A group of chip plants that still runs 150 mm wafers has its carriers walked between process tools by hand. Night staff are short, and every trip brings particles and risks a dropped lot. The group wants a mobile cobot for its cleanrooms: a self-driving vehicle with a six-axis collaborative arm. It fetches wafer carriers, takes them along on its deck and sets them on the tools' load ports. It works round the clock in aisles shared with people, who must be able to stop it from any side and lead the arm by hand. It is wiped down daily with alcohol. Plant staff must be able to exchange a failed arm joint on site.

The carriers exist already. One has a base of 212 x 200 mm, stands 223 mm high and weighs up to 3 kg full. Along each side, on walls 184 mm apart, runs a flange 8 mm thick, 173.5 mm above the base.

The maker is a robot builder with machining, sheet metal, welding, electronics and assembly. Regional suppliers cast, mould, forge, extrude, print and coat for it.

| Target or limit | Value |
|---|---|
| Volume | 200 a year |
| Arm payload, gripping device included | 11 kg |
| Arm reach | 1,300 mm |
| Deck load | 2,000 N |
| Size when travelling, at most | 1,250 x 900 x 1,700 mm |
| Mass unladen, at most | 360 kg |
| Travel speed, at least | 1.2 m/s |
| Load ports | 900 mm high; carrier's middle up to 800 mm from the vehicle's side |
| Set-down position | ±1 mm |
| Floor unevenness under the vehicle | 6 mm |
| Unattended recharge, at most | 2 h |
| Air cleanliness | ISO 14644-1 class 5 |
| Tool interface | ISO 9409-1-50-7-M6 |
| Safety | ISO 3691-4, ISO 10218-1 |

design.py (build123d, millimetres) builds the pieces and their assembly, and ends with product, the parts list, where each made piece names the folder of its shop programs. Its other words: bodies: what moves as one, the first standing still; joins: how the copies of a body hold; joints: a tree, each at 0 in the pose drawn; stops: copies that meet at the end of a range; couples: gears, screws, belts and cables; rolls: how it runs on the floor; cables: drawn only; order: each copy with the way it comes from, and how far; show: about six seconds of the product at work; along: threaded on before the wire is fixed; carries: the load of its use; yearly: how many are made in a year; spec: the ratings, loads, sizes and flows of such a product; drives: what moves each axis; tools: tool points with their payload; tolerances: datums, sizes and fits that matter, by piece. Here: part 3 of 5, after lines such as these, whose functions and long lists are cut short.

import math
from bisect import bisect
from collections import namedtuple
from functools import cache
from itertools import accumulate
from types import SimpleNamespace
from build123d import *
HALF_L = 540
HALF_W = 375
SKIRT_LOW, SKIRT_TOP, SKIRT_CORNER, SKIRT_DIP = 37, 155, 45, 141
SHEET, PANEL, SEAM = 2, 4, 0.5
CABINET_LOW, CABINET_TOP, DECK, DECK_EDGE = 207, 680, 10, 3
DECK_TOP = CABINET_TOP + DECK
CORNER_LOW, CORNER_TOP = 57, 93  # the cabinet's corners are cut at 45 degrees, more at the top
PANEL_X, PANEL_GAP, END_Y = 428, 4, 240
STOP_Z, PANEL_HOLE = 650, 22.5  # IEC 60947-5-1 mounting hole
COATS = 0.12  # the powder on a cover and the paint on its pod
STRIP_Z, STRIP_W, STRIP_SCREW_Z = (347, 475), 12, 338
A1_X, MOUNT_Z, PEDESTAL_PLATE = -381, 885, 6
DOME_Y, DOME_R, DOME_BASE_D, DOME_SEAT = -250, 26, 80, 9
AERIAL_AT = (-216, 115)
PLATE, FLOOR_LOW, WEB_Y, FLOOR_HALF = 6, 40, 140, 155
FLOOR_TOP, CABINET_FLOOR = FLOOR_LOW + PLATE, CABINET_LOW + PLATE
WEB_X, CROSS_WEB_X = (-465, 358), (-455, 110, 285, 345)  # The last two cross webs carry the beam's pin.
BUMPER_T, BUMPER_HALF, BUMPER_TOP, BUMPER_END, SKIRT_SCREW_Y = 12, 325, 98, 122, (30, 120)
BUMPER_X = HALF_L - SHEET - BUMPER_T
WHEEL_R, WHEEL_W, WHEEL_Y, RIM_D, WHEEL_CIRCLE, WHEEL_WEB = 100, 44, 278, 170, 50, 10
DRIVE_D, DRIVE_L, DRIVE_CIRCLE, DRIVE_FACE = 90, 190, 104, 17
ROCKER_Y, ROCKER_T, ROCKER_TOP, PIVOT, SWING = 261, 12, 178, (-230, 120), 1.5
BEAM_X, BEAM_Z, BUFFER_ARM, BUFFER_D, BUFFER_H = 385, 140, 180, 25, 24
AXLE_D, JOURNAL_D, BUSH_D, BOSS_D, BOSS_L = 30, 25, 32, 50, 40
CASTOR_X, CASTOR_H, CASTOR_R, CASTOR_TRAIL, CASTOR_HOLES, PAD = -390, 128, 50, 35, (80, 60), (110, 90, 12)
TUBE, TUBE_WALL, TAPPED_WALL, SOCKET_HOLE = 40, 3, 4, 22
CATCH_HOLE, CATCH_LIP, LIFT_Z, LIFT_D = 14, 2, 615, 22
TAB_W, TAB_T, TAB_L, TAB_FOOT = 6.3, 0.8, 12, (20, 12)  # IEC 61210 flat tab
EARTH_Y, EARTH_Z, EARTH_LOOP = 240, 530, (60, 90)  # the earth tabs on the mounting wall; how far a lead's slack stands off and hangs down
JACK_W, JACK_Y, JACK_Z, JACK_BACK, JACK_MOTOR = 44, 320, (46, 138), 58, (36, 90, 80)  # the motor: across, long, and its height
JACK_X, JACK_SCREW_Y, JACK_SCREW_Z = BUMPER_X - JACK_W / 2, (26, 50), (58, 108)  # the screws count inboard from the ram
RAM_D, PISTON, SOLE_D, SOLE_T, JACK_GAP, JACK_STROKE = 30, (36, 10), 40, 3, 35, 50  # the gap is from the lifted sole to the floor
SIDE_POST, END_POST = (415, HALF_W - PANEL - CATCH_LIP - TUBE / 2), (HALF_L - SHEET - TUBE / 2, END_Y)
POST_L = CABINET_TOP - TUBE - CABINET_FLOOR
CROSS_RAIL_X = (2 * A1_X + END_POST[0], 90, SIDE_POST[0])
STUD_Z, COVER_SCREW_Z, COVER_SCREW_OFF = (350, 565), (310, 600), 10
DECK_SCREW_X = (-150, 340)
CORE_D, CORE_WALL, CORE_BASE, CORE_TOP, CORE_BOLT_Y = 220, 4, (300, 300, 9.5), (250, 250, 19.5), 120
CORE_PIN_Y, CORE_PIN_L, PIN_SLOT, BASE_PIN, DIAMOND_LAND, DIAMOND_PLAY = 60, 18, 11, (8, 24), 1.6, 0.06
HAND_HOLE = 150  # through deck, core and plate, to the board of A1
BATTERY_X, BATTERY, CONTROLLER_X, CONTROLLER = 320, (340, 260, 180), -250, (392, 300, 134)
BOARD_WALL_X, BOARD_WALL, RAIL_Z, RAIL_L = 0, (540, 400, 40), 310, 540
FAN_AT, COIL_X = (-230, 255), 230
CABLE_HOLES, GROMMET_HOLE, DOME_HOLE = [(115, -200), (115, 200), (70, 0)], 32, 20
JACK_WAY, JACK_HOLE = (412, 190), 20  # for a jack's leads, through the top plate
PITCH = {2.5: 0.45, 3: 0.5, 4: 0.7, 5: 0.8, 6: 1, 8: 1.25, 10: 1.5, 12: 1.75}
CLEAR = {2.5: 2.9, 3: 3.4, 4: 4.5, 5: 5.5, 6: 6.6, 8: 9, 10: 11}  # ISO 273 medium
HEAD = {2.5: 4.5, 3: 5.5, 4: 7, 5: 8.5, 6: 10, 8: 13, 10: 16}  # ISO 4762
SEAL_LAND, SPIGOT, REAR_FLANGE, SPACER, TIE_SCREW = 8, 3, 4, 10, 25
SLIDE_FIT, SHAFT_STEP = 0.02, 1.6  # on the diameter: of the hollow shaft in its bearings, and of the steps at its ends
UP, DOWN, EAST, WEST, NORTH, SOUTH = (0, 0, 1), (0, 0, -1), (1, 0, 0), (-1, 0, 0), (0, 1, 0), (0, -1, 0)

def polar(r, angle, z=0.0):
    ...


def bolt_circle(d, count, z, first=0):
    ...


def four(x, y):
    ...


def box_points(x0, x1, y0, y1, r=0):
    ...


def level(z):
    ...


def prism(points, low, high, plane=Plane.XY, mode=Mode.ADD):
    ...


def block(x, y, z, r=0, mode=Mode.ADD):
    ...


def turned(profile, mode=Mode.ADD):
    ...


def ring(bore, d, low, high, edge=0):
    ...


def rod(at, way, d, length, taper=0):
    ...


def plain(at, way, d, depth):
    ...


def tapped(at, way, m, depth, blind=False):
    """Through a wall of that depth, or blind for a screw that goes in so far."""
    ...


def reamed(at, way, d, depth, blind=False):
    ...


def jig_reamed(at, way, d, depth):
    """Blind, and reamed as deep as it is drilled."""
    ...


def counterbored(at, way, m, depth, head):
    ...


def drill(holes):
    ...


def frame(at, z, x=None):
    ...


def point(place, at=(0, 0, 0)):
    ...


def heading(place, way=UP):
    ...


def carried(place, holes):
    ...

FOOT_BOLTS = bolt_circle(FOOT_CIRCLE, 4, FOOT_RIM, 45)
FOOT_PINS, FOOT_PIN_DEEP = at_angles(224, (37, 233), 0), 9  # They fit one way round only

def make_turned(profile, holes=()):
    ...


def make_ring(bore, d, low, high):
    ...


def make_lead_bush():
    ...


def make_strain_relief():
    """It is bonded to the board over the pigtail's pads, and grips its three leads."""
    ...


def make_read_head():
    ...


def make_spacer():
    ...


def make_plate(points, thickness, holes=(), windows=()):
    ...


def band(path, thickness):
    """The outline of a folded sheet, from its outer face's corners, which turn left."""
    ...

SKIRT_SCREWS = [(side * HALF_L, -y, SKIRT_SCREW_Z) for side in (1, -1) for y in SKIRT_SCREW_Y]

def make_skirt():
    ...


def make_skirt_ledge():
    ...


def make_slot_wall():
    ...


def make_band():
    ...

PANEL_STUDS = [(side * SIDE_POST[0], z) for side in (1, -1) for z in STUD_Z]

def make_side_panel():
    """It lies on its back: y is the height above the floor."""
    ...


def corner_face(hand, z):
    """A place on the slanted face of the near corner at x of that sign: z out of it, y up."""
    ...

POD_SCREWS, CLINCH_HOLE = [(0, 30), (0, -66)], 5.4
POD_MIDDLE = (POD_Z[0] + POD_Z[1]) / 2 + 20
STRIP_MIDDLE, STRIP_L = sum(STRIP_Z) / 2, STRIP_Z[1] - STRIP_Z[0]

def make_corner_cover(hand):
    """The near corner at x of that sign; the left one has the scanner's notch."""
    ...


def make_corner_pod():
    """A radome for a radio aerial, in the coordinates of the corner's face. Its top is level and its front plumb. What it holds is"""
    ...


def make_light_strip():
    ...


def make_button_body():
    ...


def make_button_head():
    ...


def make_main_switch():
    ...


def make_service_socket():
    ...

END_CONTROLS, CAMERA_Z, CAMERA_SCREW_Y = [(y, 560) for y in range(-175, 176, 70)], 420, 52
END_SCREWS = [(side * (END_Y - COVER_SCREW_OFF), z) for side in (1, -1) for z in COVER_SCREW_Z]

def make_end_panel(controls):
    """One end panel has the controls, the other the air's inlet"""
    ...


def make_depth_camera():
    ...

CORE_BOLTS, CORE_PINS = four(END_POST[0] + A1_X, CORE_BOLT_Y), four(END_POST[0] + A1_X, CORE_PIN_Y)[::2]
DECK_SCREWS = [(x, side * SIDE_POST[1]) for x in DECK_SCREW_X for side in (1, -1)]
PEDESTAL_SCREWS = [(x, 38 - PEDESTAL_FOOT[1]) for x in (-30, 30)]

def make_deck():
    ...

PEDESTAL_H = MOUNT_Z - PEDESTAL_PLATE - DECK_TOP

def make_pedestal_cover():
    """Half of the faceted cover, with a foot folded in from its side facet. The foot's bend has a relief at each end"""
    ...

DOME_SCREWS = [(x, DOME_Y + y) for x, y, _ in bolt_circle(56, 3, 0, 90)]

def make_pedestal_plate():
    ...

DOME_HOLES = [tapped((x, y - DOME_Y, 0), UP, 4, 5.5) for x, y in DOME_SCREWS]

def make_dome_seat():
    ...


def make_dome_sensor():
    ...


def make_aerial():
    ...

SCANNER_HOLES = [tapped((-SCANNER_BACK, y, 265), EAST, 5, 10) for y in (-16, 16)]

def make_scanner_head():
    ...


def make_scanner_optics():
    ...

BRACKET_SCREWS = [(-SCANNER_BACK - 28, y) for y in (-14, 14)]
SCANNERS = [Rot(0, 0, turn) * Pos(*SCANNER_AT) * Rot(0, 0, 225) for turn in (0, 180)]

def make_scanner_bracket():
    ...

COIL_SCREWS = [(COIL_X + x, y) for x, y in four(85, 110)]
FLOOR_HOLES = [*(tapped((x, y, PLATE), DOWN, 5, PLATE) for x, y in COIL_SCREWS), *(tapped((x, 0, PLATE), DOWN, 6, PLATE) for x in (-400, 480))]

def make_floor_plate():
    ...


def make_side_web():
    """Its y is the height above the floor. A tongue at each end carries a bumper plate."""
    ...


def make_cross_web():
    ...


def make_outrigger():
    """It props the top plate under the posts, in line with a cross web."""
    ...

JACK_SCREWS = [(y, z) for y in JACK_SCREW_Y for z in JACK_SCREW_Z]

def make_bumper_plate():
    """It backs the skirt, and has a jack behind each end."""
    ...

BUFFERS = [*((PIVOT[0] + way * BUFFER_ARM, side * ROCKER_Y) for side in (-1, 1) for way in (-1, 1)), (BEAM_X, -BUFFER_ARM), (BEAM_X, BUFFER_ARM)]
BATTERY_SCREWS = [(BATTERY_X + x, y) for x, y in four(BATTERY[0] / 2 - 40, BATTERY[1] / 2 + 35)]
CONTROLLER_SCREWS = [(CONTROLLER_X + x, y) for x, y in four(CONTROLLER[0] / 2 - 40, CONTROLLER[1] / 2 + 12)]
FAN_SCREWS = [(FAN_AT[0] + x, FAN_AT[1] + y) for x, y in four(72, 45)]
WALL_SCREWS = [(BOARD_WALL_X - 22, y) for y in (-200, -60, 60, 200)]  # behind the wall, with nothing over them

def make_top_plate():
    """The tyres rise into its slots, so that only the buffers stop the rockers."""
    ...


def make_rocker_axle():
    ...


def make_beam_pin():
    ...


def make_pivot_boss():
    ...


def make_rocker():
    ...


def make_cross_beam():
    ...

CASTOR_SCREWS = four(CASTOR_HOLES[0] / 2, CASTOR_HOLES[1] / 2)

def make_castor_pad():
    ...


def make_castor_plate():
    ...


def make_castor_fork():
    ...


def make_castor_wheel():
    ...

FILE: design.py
# A wheel drive's z points out of the vehicle, from the rocker's outer face.
DRIVE_OUTPUT_HOLES = [tapped(p, DOWN, 6, 12) for p in bolt_circle(WHEEL_CIRCLE, 6, DRIVE_FACE)]


def make_drive_case():
    profile = [(0, -DRIVE_L), (38, -DRIVE_L, 4), (38, -80), (DRIVE_D / 2, -80, 2), (DRIVE_D / 2, 0), (59, 0), (59, 8), (31.6, 8), (31.6, -2.1), (36.1, -2.1), (36.1, -12.1), (0, -12.1)]
    return make_turned(profile, [plain(p, UP, CLEAR[6], 8) for p in bolt_circle(DRIVE_CIRCLE, 4, 0, 45)])


def make_drive_output():
    return make_turned([(0, -12), (36, -12), (36, -2.2), (31.5, -2.2), (31.5, DRIVE_FACE), (15.75, DRIVE_FACE), (15.75, DRIVE_FACE + 4, -0.5), (0, DRIVE_FACE + 4)], DRIVE_OUTPUT_HOLES)


RIM_Z = WHEEL_Y - ROCKER_Y - ROCKER_T / 2
RIM_PROFILE = [(15.8, DRIVE_FACE, -0.5), (66, DRIVE_FACE), (66, RIM_Z, -1), (RIM_D / 2, RIM_Z, -1), (RIM_D / 2, RIM_Z + WHEEL_W, -1), (77, RIM_Z + WHEEL_W, -1), (77, DRIVE_FACE + WHEEL_WEB), (15.8, DRIVE_FACE + WHEEL_WEB, -0.5)]
RIM_HOLES = [plain(p, DOWN, CLEAR[6], WHEEL_WEB) for p in bolt_circle(WHEEL_CIRCLE, 6, DRIVE_FACE + WHEEL_WEB)]


def make_wheel_rim():
    return make_turned(RIM_PROFILE, RIM_HOLES)


def make_tyre():
    return make_turned([(RIM_D / 2 + 0.04, RIM_Z), (WHEEL_R, RIM_Z, 5), (WHEEL_R, RIM_Z + WHEEL_W, 5), (RIM_D / 2 + 0.04, RIM_Z + WHEEL_W)])


def make_buffer():
    return make_turned([(0, -BUFFER_H), (BUFFER_D / 2, -BUFFER_H), (BUFFER_D / 2, 0), (3, 0), (3, PLATE), (0, PLATE)])


# A jack stands on the floor's z = 0 with its motor toward -y, and can be screwed on by either side.
RAM_TOP = JACK_Z[1] - 8
JACK_HOLES = [tapped((JACK_W / 2, -y, z), WEST, 8, JACK_W) for y, z in JACK_SCREWS]

def make_jack_case():
    half, (d, length, z), low = JACK_W / 2, JACK_MOTOR, RAM_TOP - PISTON[1] - JACK_STROKE
    with BuildPart() as part:
        prism([(-half, -JACK_BACK, 2), (half, -JACK_BACK, 2), (half, half, half - 0.5), (-half, half, half - 0.5)], *JACK_Z)
        add(rod((0, -JACK_BACK, z), SOUTH, d, length))
        turned([(0, JACK_Z[0]), (RAM_D / 2 + 0.05, JACK_Z[0]), (RAM_D / 2 + 0.05, low), (PISTON[0] / 2 + 0.05, low), (PISTON[0] / 2 + 0.05, RAM_TOP), (0, RAM_TOP)], Mode.SUBTRACT)
        drill(JACK_HOLES)
    return part.part


def make_jack_ram():
    low, foot, neck = JACK_GAP + SOLE_T, JACK_Z[0] - 1, RAM_TOP - PISTON[1]
    return make_turned([(0, low), (SOLE_D / 2, low), (SOLE_D / 2, foot, -2), (RAM_D / 2, foot), (RAM_D / 2, neck), (PISTON[0] / 2, neck), (PISTON[0] / 2, RAM_TOP, -0.5), (0, RAM_TOP)])


def make_jack_sole():
    return make_turned([(0, JACK_GAP), (SOLE_D / 2, JACK_GAP, 1), (SOLE_D / 2, JACK_GAP + SOLE_T), (0, JACK_GAP + SOLE_T)])


def make_earthing_strap():
    with BuildPart() as part:
        turned([(0, -8), (8, -8), (8, 0), (3, 0), (3, PLATE), (0, PLATE)])
        block((-1, 1), (-7, 7), (-FLOOR_LOW, -8))
    return part.part


def bolt_holes(places, d):
    """Holes in a box tube's upper wall, each over one for the socket wrench, so that no screw crushes the tube."""
    return [hole for x in places for hole in (plain((x, 0, TUBE / 2), DOWN, d, TUBE_WALL), plain((x, 0, -TUBE / 2), UP, SOCKET_HOLE, TUBE_WALL))]


# Box tubes lie along x, from 0 to their length.
SIDE_RAIL_L, CROSS_RAIL_L, END_RAIL_L = 2 * SIDE_POST[0] + TUBE, 2 * SIDE_POST[1] - TUBE, 2 * END_Y + TUBE
LIFT_HOLES = [plain((LIFT_Z - CABINET_FLOOR, 0, TUBE / 2), DOWN, LIFT_D + 0.3, TUBE)]


def core_holes(length):
    return bolt_holes([y + length / 2 for y in (CORE_BOLT_Y, -CORE_BOLT_Y)], CLEAR[8])


TUBES = {
    "side post": (POST_L, TUBE_WALL, [plain((z - CABINET_FLOOR, 0, TUBE / 2), DOWN, CATCH_HOLE, TUBE_WALL) for z in STUD_Z]),
    "end post": (POST_L, TAPPED_WALL, [tapped((z - CABINET_FLOOR, y, TUBE / 2), DOWN, 4, TAPPED_WALL) for z in COVER_SCREW_Z for y in (COVER_SCREW_OFF, -COVER_SCREW_OFF)]),
    "side rail": (SIDE_RAIL_L, TUBE_WALL, bolt_holes([x + SIDE_RAIL_L / 2 for x in DECK_SCREW_X], CLEAR[6])),
    "cross rail": (CROSS_RAIL_L, TUBE_WALL, core_holes(CROSS_RAIL_L)),
    "end rail": (END_RAIL_L, TUBE_WALL, core_holes(END_RAIL_L)),
}
TUBE_INNER_R = 1


def make_tube(kind):
    length, wall, holes = TUBES[kind]
    with BuildPart() as part:
        with BuildSketch(Plane.YZ):
            RectangleRounded(TUBE, TUBE, wall + TUBE_INNER_R)
            RectangleRounded(TUBE - 2 * wall, TUBE - 2 * wall, TUBE_INNER_R, mode=Mode.SUBTRACT)
        extrude(amount=length)
        drill(holes + LIFT_HOLES * (kind == "side post"))
    return part.part


LIFT_BOSS_PROFILE, LIFT_BOSS_HOLES = ring(0, LIFT_D, -TUBE - 4, 0, 0.5), [tapped((0, 0, 0), DOWN, 12, 22, True)]


def make_lifting_boss():
    """It takes a swivel eye bolt M12, for lifting, towing and lashing with the side panels off."""
    return make_turned(LIFT_BOSS_PROFILE, LIFT_BOSS_HOLES)


def make_corner_tie():
    """It joins a side rail to an end rail, and backs the corner cover where a hand strikes the stop button."""
    half, slant = TUBE / 2 - 4, HALF_L + HALF_W - CORNER_TOP - (SHEET + 0.4) * math.sqrt(2)
    x0, y0, x1, y1 = SIDE_RAIL_L / 2, SIDE_POST[1], END_POST[0], END_RAIL_L / 2
    return make_plate([(x0, y0 - half), (x1 - half, y1), (x1 + half, y1), (x1 + half, slant - x1 - half, 3), (slant - y0 - half, y0 + half, 3), (x0, y0 + half)], PLATE)


CORE_L = PEDESTAL_H - CORE_BASE[2] - CORE_TOP[2]
CORE_BASE_HOLES = [*(tapped((x, y, 0), UP, 8, CORE_BASE[2]) for x, y in CORE_BOLTS), *(reamed((x, y, 0), UP, BASE_PIN[0], CORE_BASE[2]) for x, y in CORE_PINS)]
CORE_TOP_HOLES = [*(tapped((x, y, CORE_TOP[2]), DOWN, 10, CORE_TOP[2]) for x, y, _ in FOOT_BOLTS),
                  *(jig_reamed((x, y, CORE_TOP[2]), DOWN, BASE_PIN[0], BASE_PIN[1] - FOOT_PIN_DEEP - PEDESTAL_PLATE) for x, y, _ in FOOT_PINS)]


def make_core_base():
    l, w, t = CORE_BASE
    return make_plate(box_points(-l / 2, l / 2, -w / 2, w / 2, 10), t, [*CORE_BASE_HOLES, plain((0, 0, 0), UP, HAND_HOLE, t)])


def make_core_tube():
    return make_ring(CORE_D - 2 * CORE_WALL, CORE_D, 0, CORE_L)


def make_core_top():
    l, w, t = CORE_TOP
    return make_plate(box_points(-l / 2, l / 2, -w / 2, w / 2, 25), t, [*CORE_TOP_HOLES, plain((0, 0, 0), UP, 170, t)])


# ================================================================ electrical gear
def make_unit(l, w, h, screws, m, ear=3):
    """A cased unit on a base plate with screw holes, and its row of sockets."""
    x, y = max(l / 2, *(u + 8 for u, _ in screws)), max(w / 2, *(v + 8 for _, v in screws))
    with BuildPart() as part:
        block((-x, x), (-y, y), (0, ear), 3)
        block((-l / 2, l / 2), (-w / 2, w / 2), (0, h), 3)
        block((-l / 4, l / 4), (-8, 8), (h, h + 6), 1)
        drill([plain((u, v, 0), UP, CLEAR[m], ear) for u, v in screws])
    return part.part


def make_battery():
    l, w, h = BATTERY
    with BuildPart() as part:
        block((-l / 2, l / 2), (-w / 2, w / 2), (0, h), 6)
        block((60.3 - l / 2, l / 2 - 60.3), (10 - w / 2, w / 2 - 10), (h, h + 5), 6)  # the lid, which stands between the straps
        block((-20, 20), (-40, 40), (h, h + 15), 3)
    return part.part


def make_battery_strap():
    """A hat that holds the battery down on the chassis, in the y-z plane."""
    w, h, foot = BATTERY[1] / 2 + 3, BATTERY[2], BATTERY[1] / 2 + 50
    half = [(foot, 0), (foot, SHEET), (w + SHEET, SHEET, SHEET), (w + SHEET, h + SHEET, 2 * SHEET), (w, h, SHEET), (w, 0, 2 * SHEET)]
    flip = lambda p: (-p[0], *p[1:])
    with BuildPart() as part:
        prism([*half[:4], *map(flip, half[3::-1]), *map(flip, half[:3:-1]), *half[4:]], -20, 20, Plane.YZ)
        drill([plain((0, y, 0), UP, CLEAR[6], SHEET) for _, y in BATTERY_SCREWS[1:3]])
    return part.part


def make_filter_fan():
    with BuildPart() as part:
        block((-82, 82), (-60, 60), (0, 3), 4)
        block((-60, 60), (-60, 60), (0, 90), 4)
        add(rod((0, 0, 90), DOWN, 108, 6), mode=Mode.SUBTRACT)
        drill([plain((x - FAN_AT[0], y - FAN_AT[1], 0), UP, CLEAR[5], 3) for x, y in FAN_SCREWS])
    return part.part


def make_charging_coil():
    with BuildPart() as part:
        block((-100, 100), (-125, 125), (-20, 0), 12)
        drill([counterbored((x - COIL_X, y, -20), UP, 5, 20, 10) for x, y in COIL_SCREWS])
    return part.part


def make_grommet(hole, wall):
    r = hole / 2
    return make_turned([(r - 4, -2), (r, -2), (r + 0.6, 0), (r, 0), (r, wall), (r + 3, wall), (r + 3, wall + 2), (r - 4, wall + 2)])


# On the mounting wall's front: name, size, place across and up, rating, grams.
WALL_UNITS = [("Wheel amplifier", (110, 80, 40), -190, 290, "servo amplifier 48 V 30 A with safe torque off, and a brake output on its 24 V supply", 600), ("Wheel amplifier", (110, 80, 40), 190, 290, "", 0),
              ("Navigation computer", (190, 130, 60), 0, 290, "fanless industrial PC 24 V 60 W with Ethernet switch and wireless client", 2500)]
RAIL_UNITS = [("Main fuse", (36, 90, 70), -246, "fuse holder with 80 A battery fuse, branch fuses of 32, 16, 10 and 2 x 2 A and return terminals", 300),
              ("Contactor", (54, 90, 85), -195, "DC contactor 80 V 100 A with mirror contact, coil 24 V with suppressor", 700), ("Contactor", (54, 90, 85), -135, "", 0),
              ("Drive fuses", (54, 90, 70), -75, "fuse holder with branch fuses of 40 A, 3 x 25 A and 4 x 3 A and return terminals", 300),
              ("Converter", (60, 120, 100), -12, "DC/DC converter 48 V to 24 V 20 A", 1200), ("Safety controller", (90, 100, 100), 69, "safety controller 24 V, two channels, with safe fieldbus and a safety relay for 60 V 3 A", 600),
              ("Charger", (70, 120, 100), 155, "rectifier of the inductive charger 58 V 30 A, with heat sink and fan", 1500),
              ("Brake chopper", (40, 110, 90), 216, "brake chopper 63 V with resistor for 1 kJ a stop and thermal cut-out", 700),
              ("Control fuses", (30, 90, 70), 254, "fuse holder with branch fuses of 6, 4 and 1 A and return terminals", 120)]
RAIL_UP, WALL_WAY_UP, WALL_WAY_D = RAIL_Z - CABINET_FLOOR, 199, 44
RAIL_SCREWS = [-RAIL_L / 2 + 8, 7, RAIL_L / 2 - 8]


def unit_screws(size):
    return [(side * (size[0] / 2 + 8), 0) for side in (1, -1)]


def rail_ears(size, grams):
    """A heavy unit is screwed to the wall as well, above and below the rail."""
    return [side * (size[1] / 2 + 8) for side in (1, -1) if grams > 1000]


EAR, EAR_SCREWS = 4, [(y, RAIL_UP + up) for _, size, y, _, grams in RAIL_UNITS for up in rail_ears(size, grams)]
WALL_FACE = frame((BOARD_WALL_X + PANEL, 0, CABINET_FLOOR), EAST, NORTH)
WALL_HOLES = carried(WALL_FACE, [tapped((u, v, 0), DOWN, 4, PANEL) for u, v in [*((y + du, up) for _, size, y, up, *_ in WALL_UNITS for du, _ in unit_screws(size)), *((y, RAIL_UP) for y in RAIL_SCREWS), *EAR_SCREWS]])


def make_mounting_wall():
    (w, h, foot), face = BOARD_WALL, BOARD_WALL_X + PANEL
    with BuildPart() as part:
        prism(band([(face - foot, CABINET_FLOOR), (face, CABINET_FLOOR), (face, CABINET_FLOOR + h)], PANEL), -w / 2, w / 2, Plane.XZ)
        drill([*WALL_HOLES, *(plain((x, y, CABINET_FLOOR), UP, CLEAR[5], PANEL) for x, y in WALL_SCREWS), *carried(WALL_FACE, [plain((0, WALL_WAY_UP, 0), DOWN, WALL_WAY_D, PANEL)])])
    return part.part


def make_top_hat_rail():
    """IEC 60715 TH 35-7.5"""
    half = [(13.5, 0), (13.5, 6.5), (17.5, 6.5), (17.5, 7.5), (12.5, 7.5), (12.5, 1)]
    with BuildPart() as part:
        prism([*half, *((-y, z) for y, z in half[::-1])], -RAIL_L / 2, RAIL_L / 2, Plane.YZ)
        drill([plain((x, 0, 0), UP, CLEAR[4], 1) for x in RAIL_SCREWS])
    return part.part


def make_rail_unit(w, h, depth, ears):
    with BuildPart() as part:
        block((-w / 2, w / 2), (-h / 2, h / 2), (EAR, depth - 12), 2)
        for up in ears:
            block((-10, 10), sorted((0.7 * up, 1.1 * up)), (0, EAR), 3)
            drill([plain((0, up, 0), UP, CLEAR[4], EAR)])
        block((-w / 2, w / 2), (-22, 22), (depth - 12, depth), 2)
        prism([(-15, 4), (15, 4), (15, 6.5), (17.5, 6.5), (17.5, 7.5), (-17.5, 7.5), (-17.5, 6.5), (-15, 6.5)], -w / 2, w / 2, Plane.YZ, Mode.SUBTRACT)
    return part.part


def make_pod_aerial():
    with BuildPart() as part:
        block((-22, 22), (-30, 20), (0, 10), 3)
    return part.part


# ================================================================ standard parts
def hex_socket(top, across, depth):
    with BuildSketch(level(top)) as sketch:
        RegularPolygon(across / 2, 6, major_radius=False)
    extrude(sketch.sketch, -depth, mode=Mode.SUBTRACT)


def make_screw(standard, m, length):
    r, head, key = m / 2, HEAD[m] / 2, {2.5: 2, 3: 2.5, 4: 3, 5: 4, 6: 5, 8: 6, 10: 8}[m]
    tip = [(0, -length), (r, -length, -0.12 * m)]
    profile, top = {"ISO4762": ([(r, 0), (head, 0), (head, m, -0.08 * m), (0, m)], m),
                    "ISO7380": ([(r, 0), (0.95 * m, 0), (0.95 * m, 0.09 * m), (0.8 * m, 0.3 * m), (0.42 * m, 0.55 * m), (0, 0.55 * m)], 0.55 * m),
                    "ISO10642": ([(r, -0.62 * m), (1.12 * m, 0), (0, 0)], 0)}[standard]
    with BuildPart() as part:
        turned(tip + profile)
        hex_socket(top, key if standard == "ISO4762" else 0.62 * m, 0.4 * m)
    return part.part


def make_nut(m, across, height):
    with BuildPart() as part:
        with BuildSketch():
            RegularPolygon(across / 2, 6, major_radius=False)
            Circle(m / 2, mode=Mode.SUBTRACT)
        extrude(amount=height)
    return part.part


def make_clinch_nut():
    return make_turned([(2, -0.9), (2.7, -0.9), (2.7, 0), (3.95, 0), (3.95, 2), (2, 2)])


def make_weld_stud():
    return make_turned([(0, 0), (4.5, 0), (4.5, 1), (3.2, 1), (3.2, 9), (4, 10, 1), (4, 13, 2), (2, 16), (0, 16)])


def make_panel_catch():
    """The stud's head snaps in behind it."""
    r, wall = CATCH_HOLE / 2, CATCH_LIP + TUBE_WALL
    return make_turned([(5, 0), (r + 3, 0), (r + 3, CATCH_LIP), (r, CATCH_LIP), (r, wall), (r + 0.8, wall), (r - 1.5, 9), (3.3, 9), (3.3, 4), (5, 1.5)])


def make_earth_tab():
    with BuildPart() as part:
        block((-TAB_T / 2, TAB_FOOT[0]), (-TAB_FOOT[1] / 2, TAB_FOOT[1] / 2), (0, TAB_T))
        block((-TAB_T / 2, TAB_T / 2), (-TAB_W / 2, TAB_W / 2), (0, TAB_L))
    return part.part


def make_pin(d, length):
    return make_turned(ring(0, d, 0, length, 0.4))


def make_diamond_pin(d, length, shank):
    """Its head stands on z = 0 and bears only toward y. Its shank slides in, so that it can be turned to its line."""
    r, foot, head = (d - DIAMOND_PLAY) / 2, (d - SLIDE_FIT) / 2, length - shank
    with BuildPart() as part:
        turned([(0, -shank), (foot, -shank, -0.4), (foot, 0), (r, 0), (r, head - 2), (r - 0.6, head), (0, head)])
        for a, b in four(1, 1):
            prism([(a * DIAMOND_LAND / 2, b * r), (a * 0.7 * r, 0), (a * d, 0), (a * d, b * d), (a * DIAMOND_LAND / 2, b * d)], 0, head, mode=Mode.SUBTRACT)
    return part.part


def make_tapping_screw():
    with BuildPart() as part:
        turned([(0, -13), (2.4, -10), (2.4, 0), (4.55, 0), (4.55, 3.9, 1.6), (0, 3.9)])
        block((-2, 2), (-0.4, 0.4), (2, 3.9), mode=Mode.SUBTRACT)
        block((-0.4, 0.4), (-2, 2), (2, 3.9), mode=Mode.SUBTRACT)
    return part.part


# ================================================================ parts list, places, joins and order
WHITE, PALE, BLACK, DARK = "#e9e9ec paint", "#d4d5d9 paint", "#1b1c20 paint", "#2a2c31 paint"
CASTING, ALLOY, HARD_ALLOY, SHEET_ALLOY, STEEL = "aluminium A356", "aluminium 6061-T6", "aluminium 7075-T6", "aluminium 5052-H32", "mild steel S235"  # The castings are heat treated to T6
PLASTIC = "PC-ABS V0"
PIECES, MAKERS, PLACES, BODIES = {}, {}, {}, {"chassis": []}
JOINS, JOINTS, COUPLES, DRIVES, STOPS, CABLES, BOARDS, ORDER = [], [], [], [], [], [], [], []


def threads(holes):
    return [{"male": False, "d": h.d, "pitch": PITCH[h.d], "from": tuple(h.at), "to": tuple(h.at + h.way * h.depth)} for h in holes if h.kind == "tapped"]


def stud(d, pitch, low, high):
    return [{"male": True, "d": d, "pitch": pitch, "from": (0, 0, low), "to": (0, 0, high)}]


def made(name, material, finish, maker, *sizes):
    PIECES[name], MAKERS[name] = {"folder": name.lower().replace(" ", "_"), "material": material, "finish": finish}, (maker, sizes)
    return name


def bought(name, what, maker, *sizes, **more):
    PIECES[name], MAKERS[name] = {"bought": what, **more}, (maker, sizes)
    return name


def put(piece, body_name, *places):
    """Places copies of a piece on a body, and gives their names."""
    before = len(PLACES.setdefault(piece, []))
    PLACES[piece] += places
    names = [f"{piece}-{before + k + 1}" for k in range(len(places))]
    BODIES.setdefault(body_name, []).extend(names)
    return names


def copies(piece):
    maker, sizes = MAKERS[piece]
    shape = maker(*sizes)
    return [shape.moved(place) for place in PLACES[piece]]


def step(names, way=UP, travel=150):
    return {"put": list(names), "from": [round(v, 6) for v in way], "travel": travel}


def by_way_of(move, *moves):
    """A step whose copies come a longer way: these are the straight moves, from their place outward."""
    return {"put": move["put"], "path": [tuple(Vector(m)) for m in moves]}


def group(name, steps, way, travel):
    return [{"group": name, "steps": steps}, step(["@" + name], way, travel)]


def join(kind, these, those):
    JOINS.extend([a, b, kind] for a in these for b in those)


def screws(m, length, body_name, place, spots, way=UP, standard="ISO4762", black=False):
    """The step that drives screws whose heads bear at those spots of a place and look that way."""
    kind = {"ISO4762": "Cap screw", "ISO7380": "Button screw", "ISO10642": "Countersunk screw"}[standard]
    piece = bought(f"{'Black ' + kind.lower() if black else kind} M{m}x{length}", f"{standard} M{m}x{length}", make_screw, standard, m, length, finish="blackened steel" if black else "stainless steel")
    return step(put(piece, body_name, *(place * frame(p, way) for p in spots)), heading(place, way), length + 2)


def dowel(d, length):
    return bought(f"Dowel {d}x{length}", f"ISO2338 {d}x{length}", make_pin, d, length)


def grommets(hole, wall, *places):
    piece = bought(f"Grommet {hole}x{wall}", f"rubber grommet {hole} x {wall}", make_grommet, hole, wall, material="rubber EPDM", finish="black rubber")
    return step(put(piece, "chassis", *places), heading(places[0]), 20)


def hinge(name, on, moves, at, axis, **more):
    JOINTS.append({"name": name, "type": "hinge", "on": on, "moves": moves, "at": tuple(at), "axis": tuple(axis), **more})


HERE = Location()
SIDES = [HERE, Rot(0, 0, 180)]
UPRIGHT = lambda y: frame((0, y, 0), SOUTH, EAST)  # a plate that stands along x, from that y toward the viewer
ACROSS = lambda x: frame((x, 0, 0), EAST, NORTH)  # a plate that stands across, from that x to the right

# ---------------------------------------------------------------- chassis and frame: one weldment, MIG fillet welds
floor = put(made("Floor plate", STEEL, BLACK, make_floor_plate), "chassis", Pos(0, 0, FLOOR_LOW))
side_webs = put(made("Side web", STEEL, BLACK, make_side_web), "chassis", *(UPRIGHT(side * WEB_Y + PLATE / 2) for side in (-1, 1)))
cross_webs = put(made("Cross web", STEEL, BLACK, make_cross_web), "chassis", *(ACROSS(x) for x in CROSS_WEB_X))
outriggers = put(made("Outrigger", STEEL, BLACK, make_outrigger), "chassis", *(place for x in CROSS_WEB_X[::3] for place in (ACROSS(x), frame((x + PLATE, 0, 0), WEST, SOUTH))))
bumpers = put(made("Bumper plate", STEEL, BLACK, make_bumper_plate), "chassis", *(side * ACROSS(BUMPER_X) for side in SIDES))
axle = put(made("Rocker axle", "structural steel S355", "steel", make_rocker_axle), "chassis", frame((PIVOT[0], 0, PIVOT[1]), NORTH))
beam_pin = put(made("Beam pin", "structural steel S355", "steel", make_beam_pin), "chassis", frame((CROSS_WEB_X[2] - 12, 0, BEAM_Z), EAST))
top_plate = put(made("Top plate", STEEL, BLACK, make_top_plate), "chassis", Pos(0, 0, CABINET_LOW))
post_at = lambda x, y, out: Location(Plane((x, y, CABINET_FLOOR), UP, out))
rail_at = lambda x, y, way: Location(Plane((x, y, CABINET_TOP - TUBE / 2), way, UP))
side_posts = put(made("Side post", STEEL, BLACK, make_tube, "side post"), "chassis", *(post_at(x, y, (0, y, 0)) for x, y in four(*SIDE_POST)))
end_posts = put(made("End post", STEEL, BLACK, make_tube, "end post"), "chassis", *(post_at(x, y, (x, 0, 0)) for x, y in four(*END_POST)))
side_rails = put(made("Side rail", STEEL, BLACK, make_tube, "side rail"), "chassis", *(rail_at(-SIDE_RAIL_L / 2, side * SIDE_POST[1], EAST) for side in (1, -1)))
cross_rails = put(made("Cross rail", STEEL, BLACK, make_tube, "cross rail"), "chassis", *(rail_at(x, -CROSS_RAIL_L / 2, NORTH) for x in CROSS_RAIL_X))
end_rails = put(made("End rail", STEEL, BLACK, make_tube, "end rail"), "chassis", *(rail_at(side * END_POST[0], -END_RAIL_L / 2, NORTH) for side in (1, -1)))
ties = put(made("Corner tie", STEEL, BLACK, make_corner_tie), "chassis", *(side * place for side in SIDES for place in (Pos(0, 0, CABINET_TOP - PLATE), frame((0, 0, CABINET_TOP), DOWN, EAST))))
bosses = put(made("Lifting boss", STEEL, BLACK, make_lifting_boss), "chassis", *(frame((x, y + math.copysign(TUBE / 2, y), LIFT_Z), (0, y, 0)) for x, y in four(*SIDE_POST)))
JOINS += [[boss, post, "weld"] for boss, post in zip(bosses, side_posts)]
for these, those in [(side_webs + cross_webs + bumpers, floor), (cross_webs + axle + bumpers, side_webs), (beam_pin, cross_webs[2:]), (side_webs + cross_webs + outriggers + side_posts + end_posts, top_plate), (side_rails[:1], side_posts[:2]), (side_rails[1:], side_posts[2:]),
                     (cross_rails, side_rails), (end_rails[:1], end_posts[::3]), (end_rails[1:], end_posts[1:3]), (outriggers[1::2], side_webs[:1]), (outriggers[::2], side_webs[1:]),
                     (ties[:2], end_rails[:1]), (ties[2:], end_rails[1:]), (ties[::3], side_rails[:1]), (ties[1:3], side_rails[1:])]:
    join("weld", these, those)
ORDER += [step(floor), step(side_webs, UP, 200), step(cross_webs + outriggers, UP, 200), step(bumpers[:1], EAST, 30), step(bumpers[1:], WEST, 30), step(axle, SOUTH, 600), step(beam_pin, EAST, 150), step(top_plate), step(side_posts + end_posts),
          step(bosses[:2], NORTH, 60), step(bosses[2:], SOUTH, 60), step(side_rails + end_rails), step(cross_rails + ties)]

# ---------------------------------------------------------------- running gear
buffers = put(bought("Buffer", "rubber buffer 25 x 24 with stud M6", make_buffer, material="rubber NBR", finish="black rubber", threads=stud(6, 1, 0, PLATE)), "chassis", *(Pos(x, y, CABINET_LOW) for x, y in BUFFERS))
ORDER.append(step(buffers, DOWN, 20))
made("Pivot boss", "structural steel S355", BLACK, make_pivot_boss)
made("Castor pad", STEEL, BLACK, make_castor_pad)
bought("Pivot bush", "sintered bronze bush 25 x 32 x 40", make_ring, JOURNAL_D, BUSH_D + 0.08, -BOSS_L / 2, BOSS_L / 2, material="sintered bronze", finish="bronze")
bought("End washer", "thrust washer 9 x 36 x 3", make_ring, 9, 36, 0, 3, material="stainless steel 304", finish="stainless steel")
CASTOR = "swivel castor 100 mm, 150 kg, dissipative tread"
bought("Castor plate", CASTOR, make_castor_plate, material="stainless steel 304", finish="stainless steel", grams=450)
bought("Castor fork", CASTOR, make_castor_fork, material="stainless steel 304", finish="stainless steel", grams=450)
bought("Castor wheel", CASTOR, make_castor_wheel, material="PA6", finish="dark grey plastic", grams=300)
WHEELS = []


def swinging(name, plate, pivot, castors, stops):
    """A rocker or the cross beam, with its boss, pads and castors; gives the steps that build it aside, and those that retain it and add its castors."""
    boss, bush = put("Pivot boss", name, pivot), put("Pivot bush", name, pivot)
    pads = put("Castor pad", name, *(Pos(x, y, CASTOR_H) for x, y in castors))
    join("weld", boss + pads, plate)
    join("press", bush, boss)
    steps, onto_pads = [step(plate), step(boss, heading(pivot), 60), step(pads, DOWN, 60), step(bush, heading(pivot), 60)], []
    for x, y in castors:
        at, castor = Pos(x, y, 0), f"castor {len(PLACES.get('Castor plate', [])) + 1}"
        wheel = put("Castor wheel", castor + " wheel", at * frame((-CASTOR_TRAIL, 0, CASTOR_R), NORTH))
        onto_pads += [step(put("Castor plate", name, at) + put("Castor fork", castor, at) + wheel, (0, math.copysign(1, y), 0), 160), screws(8, 16, name, at, [(*p, CASTOR_H - 4) for p in CASTOR_SCREWS], DOWN)]
        hinge(castor + " swivel", name, castor, (x, y, CASTOR_H), UP)
        hinge(castor + " wheel", castor, castor + " wheel", (x - CASTOR_TRAIL, y, CASTOR_R), NORTH)
        WHEELS.append([castor + " wheel", *wheel])
    hinge(name, "chassis", name, point(pivot), NORTH if "rocker" in name else EAST, range=[-SWING, SWING], holds_by="load")
    STOPS.extend({"joint": name, "at": at, "between": [*plate, buffer]} for at, buffer in zip((SWING, -SWING), stops))
    end = pivot * Pos(0, 0, BOSS_L / 2 + 0.3)
    return steps, [step(put("End washer", "chassis", end), heading(pivot), 20), screws(8, 20, "chassis", end, [(0, 0, 3)]), *onto_pads]


WHEEL_DRIVE = "wheel drive: servo motor 48 V 0.6 kW with planetary gearbox 20:1, brake and safety encoder"
bought("Drive case", WHEEL_DRIVE, make_drive_case, material=ALLOY, finish="black paint", grams=5200)
bought("Drive output", WHEEL_DRIVE, make_drive_output, material="steel C45", finish="steel", grams=900, threads=threads(DRIVE_OUTPUT_HOLES))
bought("Tyre", "bonded tyre 200 x 44, dissipative polyurethane", make_tyre, material="TPU", finish="#303036 plastic", grams=600)
made("Wheel rim", ALLOY, "black anodised aluminium", make_wheel_rim)
made("Rocker", STEEL, BLACK, make_rocker)
for side, where, stops in ((-1, "near", buffers[:2]), (1, "far", buffers[2:4])):
    name, out = where + " rocker", (0, side, 0)
    rocker = put("Rocker", name, UPRIGHT(side * ROCKER_Y + ROCKER_T / 2))
    steps, retain = swinging(name, rocker, frame((PIVOT[0], side * ROCKER_Y, PIVOT[1]), out), [(CASTOR_X, side * ROCKER_Y)], stops)
    hub = frame((0, side * (ROCKER_Y + ROCKER_T / 2), WHEEL_R), out, EAST)
    unit = put("Drive case", name, hub) + put("Drive output", where + " wheel", hub)
    rim, tyre = put("Wheel rim", where + " wheel", hub), put("Tyre", where + " wheel", hub)
    join("glue", tyre, rim)
    steps += [step(unit, out, 220), screws(6, 20, name, hub, bolt_circle(DRIVE_CIRCLE, 4, 8, 45)), *group(where + " wheel", [step(rim), step(tyre, out, 60)], out, 60), screws(6, 20, where + " wheel", hub, [h.at for h in RIM_HOLES])]
    ORDER += group(name, steps, out, 260) + retain
    hinge(where + " wheel", name, where + " wheel", point(hub), NORTH)
    DRIVES.append({"joint": where + " wheel", "by": unit, "rated": 36, "peak": 60, "speed": 860, "brake": True})
    WHEELS.append([where + " wheel", *tyre])
steps, retain = swinging("cross beam", put(made("Cross beam", STEEL, BLACK, make_cross_beam), "cross beam", ACROSS(BEAM_X - ROCKER_T / 2)), frame((BEAM_X, 0, BEAM_Z), EAST), [(BEAM_X, -ROCKER_Y), (BEAM_X, ROCKER_Y)], buffers[:3:-1])
off_pin = (PAD[0] + BOSS_L) / 2 + 5  # It comes in from the side, with its pads past the pin's end.
aside, onto = group("cross beam", steps, EAST, off_pin)
ORDER += [aside, by_way_of(onto, (off_pin, 0, 0), (0, -700, 0)), *retain]

# At a station four jacks come down, each until it bears, and then lift the chassis 3 mm together; their stroke leaves 12 mm for an uneven floor. Rockers, beam and castors then carry nothing.
JACK = "floor jack 2.5 kN: servo motor 48 V 80 W with driver, self-locking worm and screw, two load switches, upper limit switch and a hexagon for a hand crank"
bought("Jack case", JACK, make_jack_case, material=ALLOY, finish="black paint", grams=1100, threads=threads(JACK_HOLES))
bought("Jack ram", JACK, make_jack_ram, material="stainless steel 304", finish="stainless steel", grams=400)
bought("Jack sole", f"non-slip pad {SOLE_D} x {SOLE_T}, dissipative", make_jack_sole, material="rubber NBR", finish="black rubber")
JACKS = dict(zip(("far front jack", "far rear jack", "near rear jack", "near front jack"), four(1, 1)))
for jack, (end, side) in JACKS.items():
    jack_at = Pos(end * JACK_X, side * JACK_Y) * SIDES[side < 0]
    case, ram, sole = put("Jack case", "chassis", jack_at), put("Jack ram", jack, jack_at), put("Jack sole", jack, jack_at)
    join("glue", sole, ram)
    ORDER += [*group(jack, [step(case + ram), step(sole, DOWN, 10)], (0, side, 0), 220),
              screws(8, 30, "chassis", HERE, [(end * (BUMPER_X + BUMPER_T), side * (JACK_Y - y), z) for y, z in JACK_SCREWS], (end, 0, 0), "ISO10642")]
    JOINTS.append({"name": jack, "type": "slide", "on": "chassis", "moves": jack, "axis": DOWN, "at": tuple(point(jack_at, (0, 0, JACK_Z[0]))), "range": [0, JACK_STROKE]})
    STOPS += [{"joint": jack, "at": at, "between": ram + case} for at in (0, JACK_STROKE)]
    DRIVES.append({"joint": jack, "by": case + ram, "rated": 2000, "peak": 2500, "speed": 10, "brake": True})

# ---------------------------------------------------------------- supply and controls
on_floor = lambda spots, z: [(x, y, CABINET_FLOOR + z) for x, y in spots]
ORDER += [step(put(bought("Charging coil", "inductive charging coil 58 V 30 A", make_charging_coil, material="PA6", finish="black plastic", grams=3000), "chassis", Pos(COIL_X, 0, FLOOR_LOW)), DOWN, 18),
          screws(5, 16, "chassis", HERE, [(x, y, FLOOR_LOW - 10) for x, y in COIL_SCREWS], DOWN),
          step(put(bought("Earthing strap", "conductive drag strap with stud M6", make_earthing_strap, material="rubber", finish="black rubber", threads=stud(6, 1, 0, PLATE)), "chassis", *(Pos(h.at.X, 0, FLOOR_LOW) for h in FLOOR_HOLES[4:])), DOWN, 10)]
ORDER += [grommets(GROMMET_HOLE, PLATE, *(Pos(x, y, CABINET_LOW) for x, y in CABLE_HOLES)), grommets(JACK_HOLE, PLATE, *(Pos(x, y, CABINET_LOW) for x, y in four(*JACK_WAY))), grommets(AXLE_D, PLATE, ACROSS(CROSS_WEB_X[1]) * Pos(0, BEAM_Z))]
bought("Earth tab", f"weld tab {TAB_W} x {TAB_T} for a push-on receptacle", make_earth_tab, material=SHEET_ALLOY, finish="aluminium")
WALL_TABS = [frame((BOARD_WALL_X, side * EARTH_Y, EARTH_Z), WEST, UP) for side in (-1, 1)]
mounting_wall, wall_tabs = put(made("Mounting wall", SHEET_ALLOY, "aluminium", make_mounting_wall), "chassis", HERE), put("Earth tab", "chassis", *WALL_TABS)
join("weld", wall_tabs, mounting_wall)
steps = [step(mounting_wall), step(wall_tabs, WEST, 20), grommets(WALL_WAY_D, PANEL, WALL_FACE * Pos(0, WALL_WAY_UP, -PANEL))]
for name, size, y, up, what, grams in WALL_UNITS:
    if what:
        bought(name, what, make_unit, *size, unit_screws(size), 4, EAR, material=ALLOY, finish="dark grey paint", grams=grams)
    steps += [step(put(name, "chassis", WALL_FACE * Pos(y, up)), EAST, 40), screws(4, 8, "chassis", WALL_FACE, [(y + du, up, EAR) for du, _ in unit_screws(size)])]
rail = put(bought("Top hat rail", f"DIN rail TH 35-7.5, {RAIL_L} long", make_top_hat_rail, material="galvanised steel DX51D", finish="zinc steel"), "chassis", WALL_FACE * Pos(0, RAIL_UP))
steps += [step(rail, EAST, 40), screws(4, 6, "chassis", WALL_FACE, [(y, RAIL_UP, 1) for y in RAIL_SCREWS], standard="ISO7380")]
for name, size, y, what, grams in RAIL_UNITS:
    if what:
        bought(name, what + ", with rail clip", make_rail_unit, *size, rail_ears(size, grams), material="PC-ABS V0", finish="light grey plastic", grams=grams)
    unit = put(name, "chassis", WALL_FACE * Pos(y, RAIL_UP))
    join("clamp", unit, rail)
    steps.append(step(unit, NORTH, RAIL_L / 2 - y + 50))
steps.append(screws(4, 8, "chassis", WALL_FACE, [(*p, EAR) for p in EAR_SCREWS]))
ORDER += [*group("mounting wall", steps, SOUTH, 680), screws(5, 10, "chassis", HERE, on_floor(WALL_SCREWS, PANEL))]

ORDER += [step(put(bought("Arm controller", "robot controller 48 V for six axes, fieldbus master", make_unit, *CONTROLLER, [(x - CONTROLLER_X, y) for x, y in CONTROLLER_SCREWS], 5, material=STEEL, finish="dark grey paint", grams=9800), "chassis", Pos(CONTROLLER_X, 0, CABINET_FLOOR)), WEST, 520),
          screws(5, 8, "chassis", HERE, on_floor(CONTROLLER_SCREWS, 3)),
          step(put(bought("Filter fan", "fan 24 V 12 W with ULPA filter", make_filter_fan, material="PC-ABS V0", finish="black plastic", grams=900), "chassis", Pos(*FAN_AT, CABINET_FLOOR)), NORTH, 200),
          screws(5, 8, "chassis", HERE, on_floor(FAN_SCREWS, 3)),
          step(put(bought("Battery", "lithium-ion battery 51 V 40 Ah with protection, thermistors and management", make_battery, material=STEEL, finish="#2c4f7c paint", grams=26000), "chassis", Pos(BATTERY_X, 0, CABINET_FLOOR)), EAST, 420),
          step(put(made("Battery strap", "stainless steel 304", "stainless steel", make_battery_strap), "chassis", *(Pos(x, 0, CABINET_FLOOR) for x, _ in BATTERY_SCREWS[:2])), UP, 200),
          screws(6, 8, "chassis", HERE, on_floor(BATTERY_SCREWS, SHEET))]

# ---------------------------------------------------------------- skirt and cabinet
made("Skirt", "steel DC01", DARK, make_skirt)
made("Skirt ledge", "steel DC01", DARK, make_skirt_ledge)
made("Slot wall", "steel DC01", "#0c0c0e paint", make_slot_wall)
made("Band", "steel DC01", DARK, make_band)
for k, side in enumerate(SIDES):
    skirt, ledge, wall, trim = (put(name, "chassis", side * Pos(0, 0, z)) for name, z in (("Skirt", 0), ("Skirt ledge", SKIRT_TOP - SHEET), ("Slot wall", 0), ("Band", 0)))
    join("weld", skirt + wall, ledge)  # TIG, stitched and ground
    join("weld", trim, wall)
    out = heading(side, SOUTH)
    ORDER += group(f"skirt {k + 1}", [step(skirt), step(ledge), step(wall), step(trim, out, 60)], out, 420)
    ORDER += [screws(5, 8, "chassis", side, spots, way, "ISO7380", True) for spots, way in ((SKIRT_SCREWS[:2], EAST), (SKIRT_SCREWS[2:], WEST))]

SCANNER = "safety laser scanner 24 V, 275 degrees"
bought("Scanner head", SCANNER, make_scanner_head, material=ALLOY, finish="#d8d420 paint", grams=400, threads=threads(SCANNER_HOLES))
bought("Scanner optics", SCANNER, make_scanner_optics, material="PC", finish="#26272b plastic", grams=300)
made("Scanner bracket", SHEET_ALLOY, "aluminium", make_scanner_bracket)
for k, place in enumerate(SCANNERS):
    steps = [step(put("Scanner head", "chassis", place) + put("Scanner optics", "chassis", place)), step(put("Scanner bracket", "chassis", place), heading(place, WEST), 40), screws(5, 12, "chassis", place, [h.at - (PANEL, 0, 0) for h in SCANNER_HOLES], WEST)]
    aside, onto = group(f"scanner {k + 1}", steps, UP, 80)
    out = heading(place, EAST) * 250
    ORDER += [aside, by_way_of(onto, (0, 0, 80), out), by_way_of(screws(5, 10, "chassis", place, on_floor(BRACKET_SCREWS, PANEL)), (0, 0, 100), out)]

STOP_BUTTON = "emergency stop button 22 mm, two opening contacts, 24 V"
BUSHING = stud(22, 1.5, -12, 0)
bought("Stop button body", STOP_BUTTON, make_button_body, material="PA6", finish="#d9c52a plastic", grams=40, threads=BUSHING)
bought("Stop button head", STOP_BUTTON, make_button_head, material="PA6", finish="#c9262c plastic", grams=10)
bought("Ring nut", "ring nut M22x1.5", make_nut, 22, 27, 6, material="PA6", finish="black plastic", threads=[{"male": False, "d": 22, "pitch": 1.5, "from": (0, 0, 0), "to": (0, 0, 6)}])
bought("Light strip", "LED signal strip 24 V 3 W with smoked lens", make_light_strip, material="PC", finish="#0d1018 plastic", grams=25)
bought("Pod aerial", "patch aerial 2.4 and 5 GHz", make_pod_aerial, material="ABS", finish="black plastic", grams=30)
bought("Clinch nut", "CLINCH M4", make_clinch_nut)
bought("Tapping screw", "TAPPING 4.8x13", make_tapping_screw)
made("Corner pod", PLASTIC, PALE, make_corner_pod)
made("Corner cover", SHEET_ALLOY, PALE, make_corner_cover, 1)
made("Scanner corner cover", SHEET_ALLOY, PALE, make_corner_cover, -1)


def panel_fitting(place, *names):
    unit = [copy for name in names for copy in put(name, "chassis", place)]
    return [step(unit, heading(place), 70), step(put("Ring nut", "chassis", place * frame((0, 0, -SHEET), DOWN)), heading(place, DOWN), 60)]


for k, (side, hand) in enumerate((side, hand) for side in SIDES for hand in (1, -1)):
    cover = put("Corner cover" if hand > 0 else "Scanner corner cover", "chassis", side)
    pod, strip_at = side * corner_face(hand, POD_MIDDLE), side * corner_face(hand, STRIP_MIDDLE)
    aerial, strip, out = put("Pod aerial", "chassis", pod), put("Light strip", "chassis", strip_at), heading(pod)
    earth = side * corner_face(hand, STRIP_SCREW_Z)  # the screw under the light strip earths its screen
    nut = put("Clinch nut", "chassis", earth * frame((0, 0, -SHEET), DOWN))
    join("glue", aerial + strip, cover)
    join("press", nut, cover)
    steps = [step(cover), step(nut, -out, 5), screws(4, 6, "chassis", earth, [(0, 0, 0)], standard="ISO7380"), step(aerial + strip, out, 30), step(put("Corner pod", "chassis", pod * Pos(0, 0, COATS)), out, 30), step(put("Tapping screw", "chassis", *(pod * frame((*p, -SHEET), DOWN) for p in POD_SCREWS)), -out, 20),
             *panel_fitting(side * corner_face(hand, STOP_Z), "Stop button body", "Stop button head")]
    ORDER += [*group(f"corner {k + 1}", steps, heading(side, polar(1, -90 + hand * 45)), 120), screws(4, 6, "chassis", side, [(hand * HALF_L, -END_Y - COVER_SCREW_OFF, z) for z in COVER_SCREW_Z], (hand, 0, 0), "ISO7380")]

# ---------------------------------------------------------------- deck and pedestal
PEDESTAL, MOUNT = Pos(A1_X, 0, DECK_TOP), Pos(A1_X, 0, MOUNT_Z)
ORDER += [step(put(made("Deck", ALLOY, "#23252b paint", make_deck), "chassis", Pos(0, 0, CABINET_TOP))), grommets(DOME_HOLE, DECK, Pos(A1_X, DOME_Y, CABINET_TOP))]
core_base = put(made("Core base", STEEL, BLACK, make_core_base), "chassis", PEDESTAL)
core_tube = put(made("Core tube", STEEL, BLACK, make_core_tube), "chassis", PEDESTAL * Pos(0, 0, CORE_BASE[2]))
core_top = put(made("Core top", STEEL, BLACK, make_core_top), "chassis", PEDESTAL * Pos(0, 0, PEDESTAL_H - CORE_TOP[2]))
join("weld", core_base + core_top, core_tube)
# The core's pins end in the deck, short of the rails. The deck is screwed down last, where the core's bolts have brought it.
core_pins = put(dowel(BASE_PIN[0], CORE_PIN_L), "chassis", *(PEDESTAL * Pos(x, y, CORE_BASE[2] - CORE_PIN_L) for x, y in CORE_PINS))
join("press", core_pins, core_base)
ORDER += [*group("pedestal core", [step(core_base), step(core_tube), step(core_top), step(core_pins, DOWN, 20)], UP, 50),
          by_way_of(screws(8, 25, "chassis", PEDESTAL, [(x, y, -DECK - TUBE_WALL) for x, y in CORE_BOLTS], DOWN), (0, 0, -80)),
          by_way_of(screws(5, 8, "chassis", HERE, [(x, y, CABINET_TOP - TUBE_WALL) for x, y in DECK_SCREWS], DOWN), (0, 0, -60))]
made("Pedestal cover", SHEET_ALLOY, PALE, make_pedestal_cover)
dome = MOUNT * Pos(0, DOME_Y)
steps = [step(put(made("Pedestal plate", ALLOY, "#23252b paint", make_pedestal_plate), "chassis", MOUNT * Pos(0, 0, -PEDESTAL_PLATE))), grommets(DOME_HOLE, PEDESTAL_PLATE, dome * Pos(0, 0, -PEDESTAL_PLATE)),
         step(put(made("Dome seat", ALLOY, "aluminium", make_dome_seat), "chassis", dome)),
         step(put(bought("Dome sensor", "dome lidar 24 V 6 W", make_dome_sensor, material="PC", finish="#08080a plastic", grams=260, threads=threads(DOME_HOLES)), "chassis", dome * Pos(0, 0, DOME_SEAT))),
         screws(4, 20, "chassis", MOUNT, [(x, y, -PEDESTAL_PLATE) for x, y in DOME_SCREWS], DOWN)]
ORDER += [*group("pedestal plate", steps, UP, 50), step(put(bought("Stub aerial", "stub aerial with stud M5", make_aerial, material="ABS", finish="black plastic", grams=8, threads=stud(5, 0.8, -DECK, 0)), "chassis", Pos(*AERIAL_AT, DECK_TOP)), UP, 15)]
for k, side in enumerate(SIDES):  # The halves are screwed on from inside the cabinet, and come off with the arm in place.
    cover, clinch_nuts = put("Pedestal cover", "chassis", PEDESTAL * side), put("Clinch nut", "chassis", *(PEDESTAL * side * Pos(x, y, SHEET) for x, y in PEDESTAL_SCREWS))
    join("press", clinch_nuts, cover)
    ORDER += [*group(f"pedestal half {k + 1}", [step(cover), step(clinch_nuts, UP, 5)], heading(side, SOUTH), 360),
              by_way_of(screws(4, 14, "chassis", PEDESTAL * side, [(x, y, -DECK) for x, y in PEDESTAL_SCREWS], DOWN), (0, 0, -70), (200, 0, 0), heading(side, SOUTH) * 200)]

made("Side panel", SHEET_ALLOY, PALE, make_side_panel)
bought("Weld stud", "weld stud with ball head 8 x 16", make_weld_stud, material=SHEET_ALLOY, finish="aluminium")
bought("Panel catch", "rubber socket for a ball stud 8, 80 N to pull off", make_panel_catch, material="rubber EPDM", finish="black rubber")
PANEL_TABS = [side * frame((0, PANEL - HALF_W, EARTH_Z), NORTH, UP) for side in SIDES]
for k, side in enumerate(SIDES):  # A side panel is pushed on, and pulled off with a suction cup. Its catches insulate it, so it has a tab for an earth lead, masked from the powder.
    out = heading(side, SOUTH)
    back = side * UPRIGHT(PANEL - HALF_W)
    panel, (studs, catches) = put("Side panel", "chassis", back), (put(name, "chassis", *(back * frame((x, z, 0), DOWN) for x, z in PANEL_STUDS)) for name in ("Weld stud", "Panel catch"))
    tab = put("Earth tab", "chassis", PANEL_TABS[k])
    join("weld", studs + tab, panel)
    JOINS += [[ball, catch, "snap"] for ball, catch in zip(studs, catches)]
    ORDER += [step(catches, out, 20), *group(f"side panel {k + 1}", [step(panel), step(studs + tab, -out, 20)], out, 80)]

bought("Depth camera", "3D camera 24 V 5 W", make_depth_camera, material=ALLOY, finish="black paint", grams=150, threads=threads([tapped((side * CAMERA_SCREW_Y, 0, 0), DOWN, 4, 10) for side in (1, -1)]))
bought("Main switch", "key main switch 22 mm, 24 V, to the battery's management", make_main_switch, material="PA6", finish="#c9262c plastic", grams=60, threads=BUSHING)
bought("Reset button", "illuminated reset button 22 mm, 24 V", make_service_socket, material="PA6", finish="#2b5fb4 plastic", grams=25, threads=BUSHING)
bought("Service socket", "pendant and Ethernet socket 22 mm with cap", make_service_socket, material="PA6", finish="black plastic", grams=25, threads=BUSHING)
bought("Brake selector", "rotary switch 22 mm, 24 V, for the wheels or one of the six axes", make_main_switch, material="PA6", finish="black plastic", grams=60, threads=BUSHING)
bought("Release button", "hold-to-run brake release button 22 mm, two contacts, 24 V", make_service_socket, material="PA6", finish="#d9c52a plastic", grams=25, threads=BUSHING)
bought("Charging socket", "socket 22 mm for a hand charger, 58 V 10 A, with cap", make_service_socket, material="PA6", finish="black plastic", grams=25, threads=BUSHING)
CONTROLS = ("Charging socket", "Main switch", "Reset button", "Brake selector", "Release button", "Service socket")
for side, name, controls in zip(SIDES, ("Control panel", "Inlet panel"), (True, False)):
    back, out = side * ACROSS(HALF_L - SHEET), heading(side, EAST)
    steps = [step(put(made(name, SHEET_ALLOY, PALE, make_end_panel, controls), "chassis", back)), step(put("Depth camera", "chassis", back * Pos(0, CAMERA_Z)), -out, 30),
             screws(4, 8, "chassis", back, [(way * CAMERA_SCREW_Y, CAMERA_Z, SHEET) for way in (1, -1)], standard="ISO7380")]
    for (y, z), fitting in zip(END_CONTROLS * controls, CONTROLS):
        steps += panel_fitting(back * Pos(y, z, SHEET), fitting)
    ORDER += [*group(name.lower(), steps, out, 80), screws(4, 6, "chassis", back, [(y, z, SHEET) for y, z in END_SCREWS], standard="ISO7380")]

# ---------------------------------------------------------------- the arm's six cartridges
BOARD_NAMES = {"large": "Large drive board", "medium": "Medium drive board", "small": "Drive board"}
bought("Read head", "two-track magnetic encoder read head 3.3 V, 20 bits, with a turn counter that needs no supply", make_read_head, material="PC", finish="black plastic", grams=3)
bought("Lead bush", "rubber cable bush 4 x 4", make_lead_bush, material="rubber EPDM", finish="black rubber")
bought("Strain relief", "adhesive cable clamp for three leads", make_strain_relief, material="silicone", finish="black rubber")
bought("Board spacer", "hexagon spacer M3 x 10, male and female", make_spacer, material="stainless steel 303", finish="stainless steel", threads=stud(3, 0.5, -10, 0) + threads([tapped((0, 0, SPACER), DOWN, 3, 7)]))
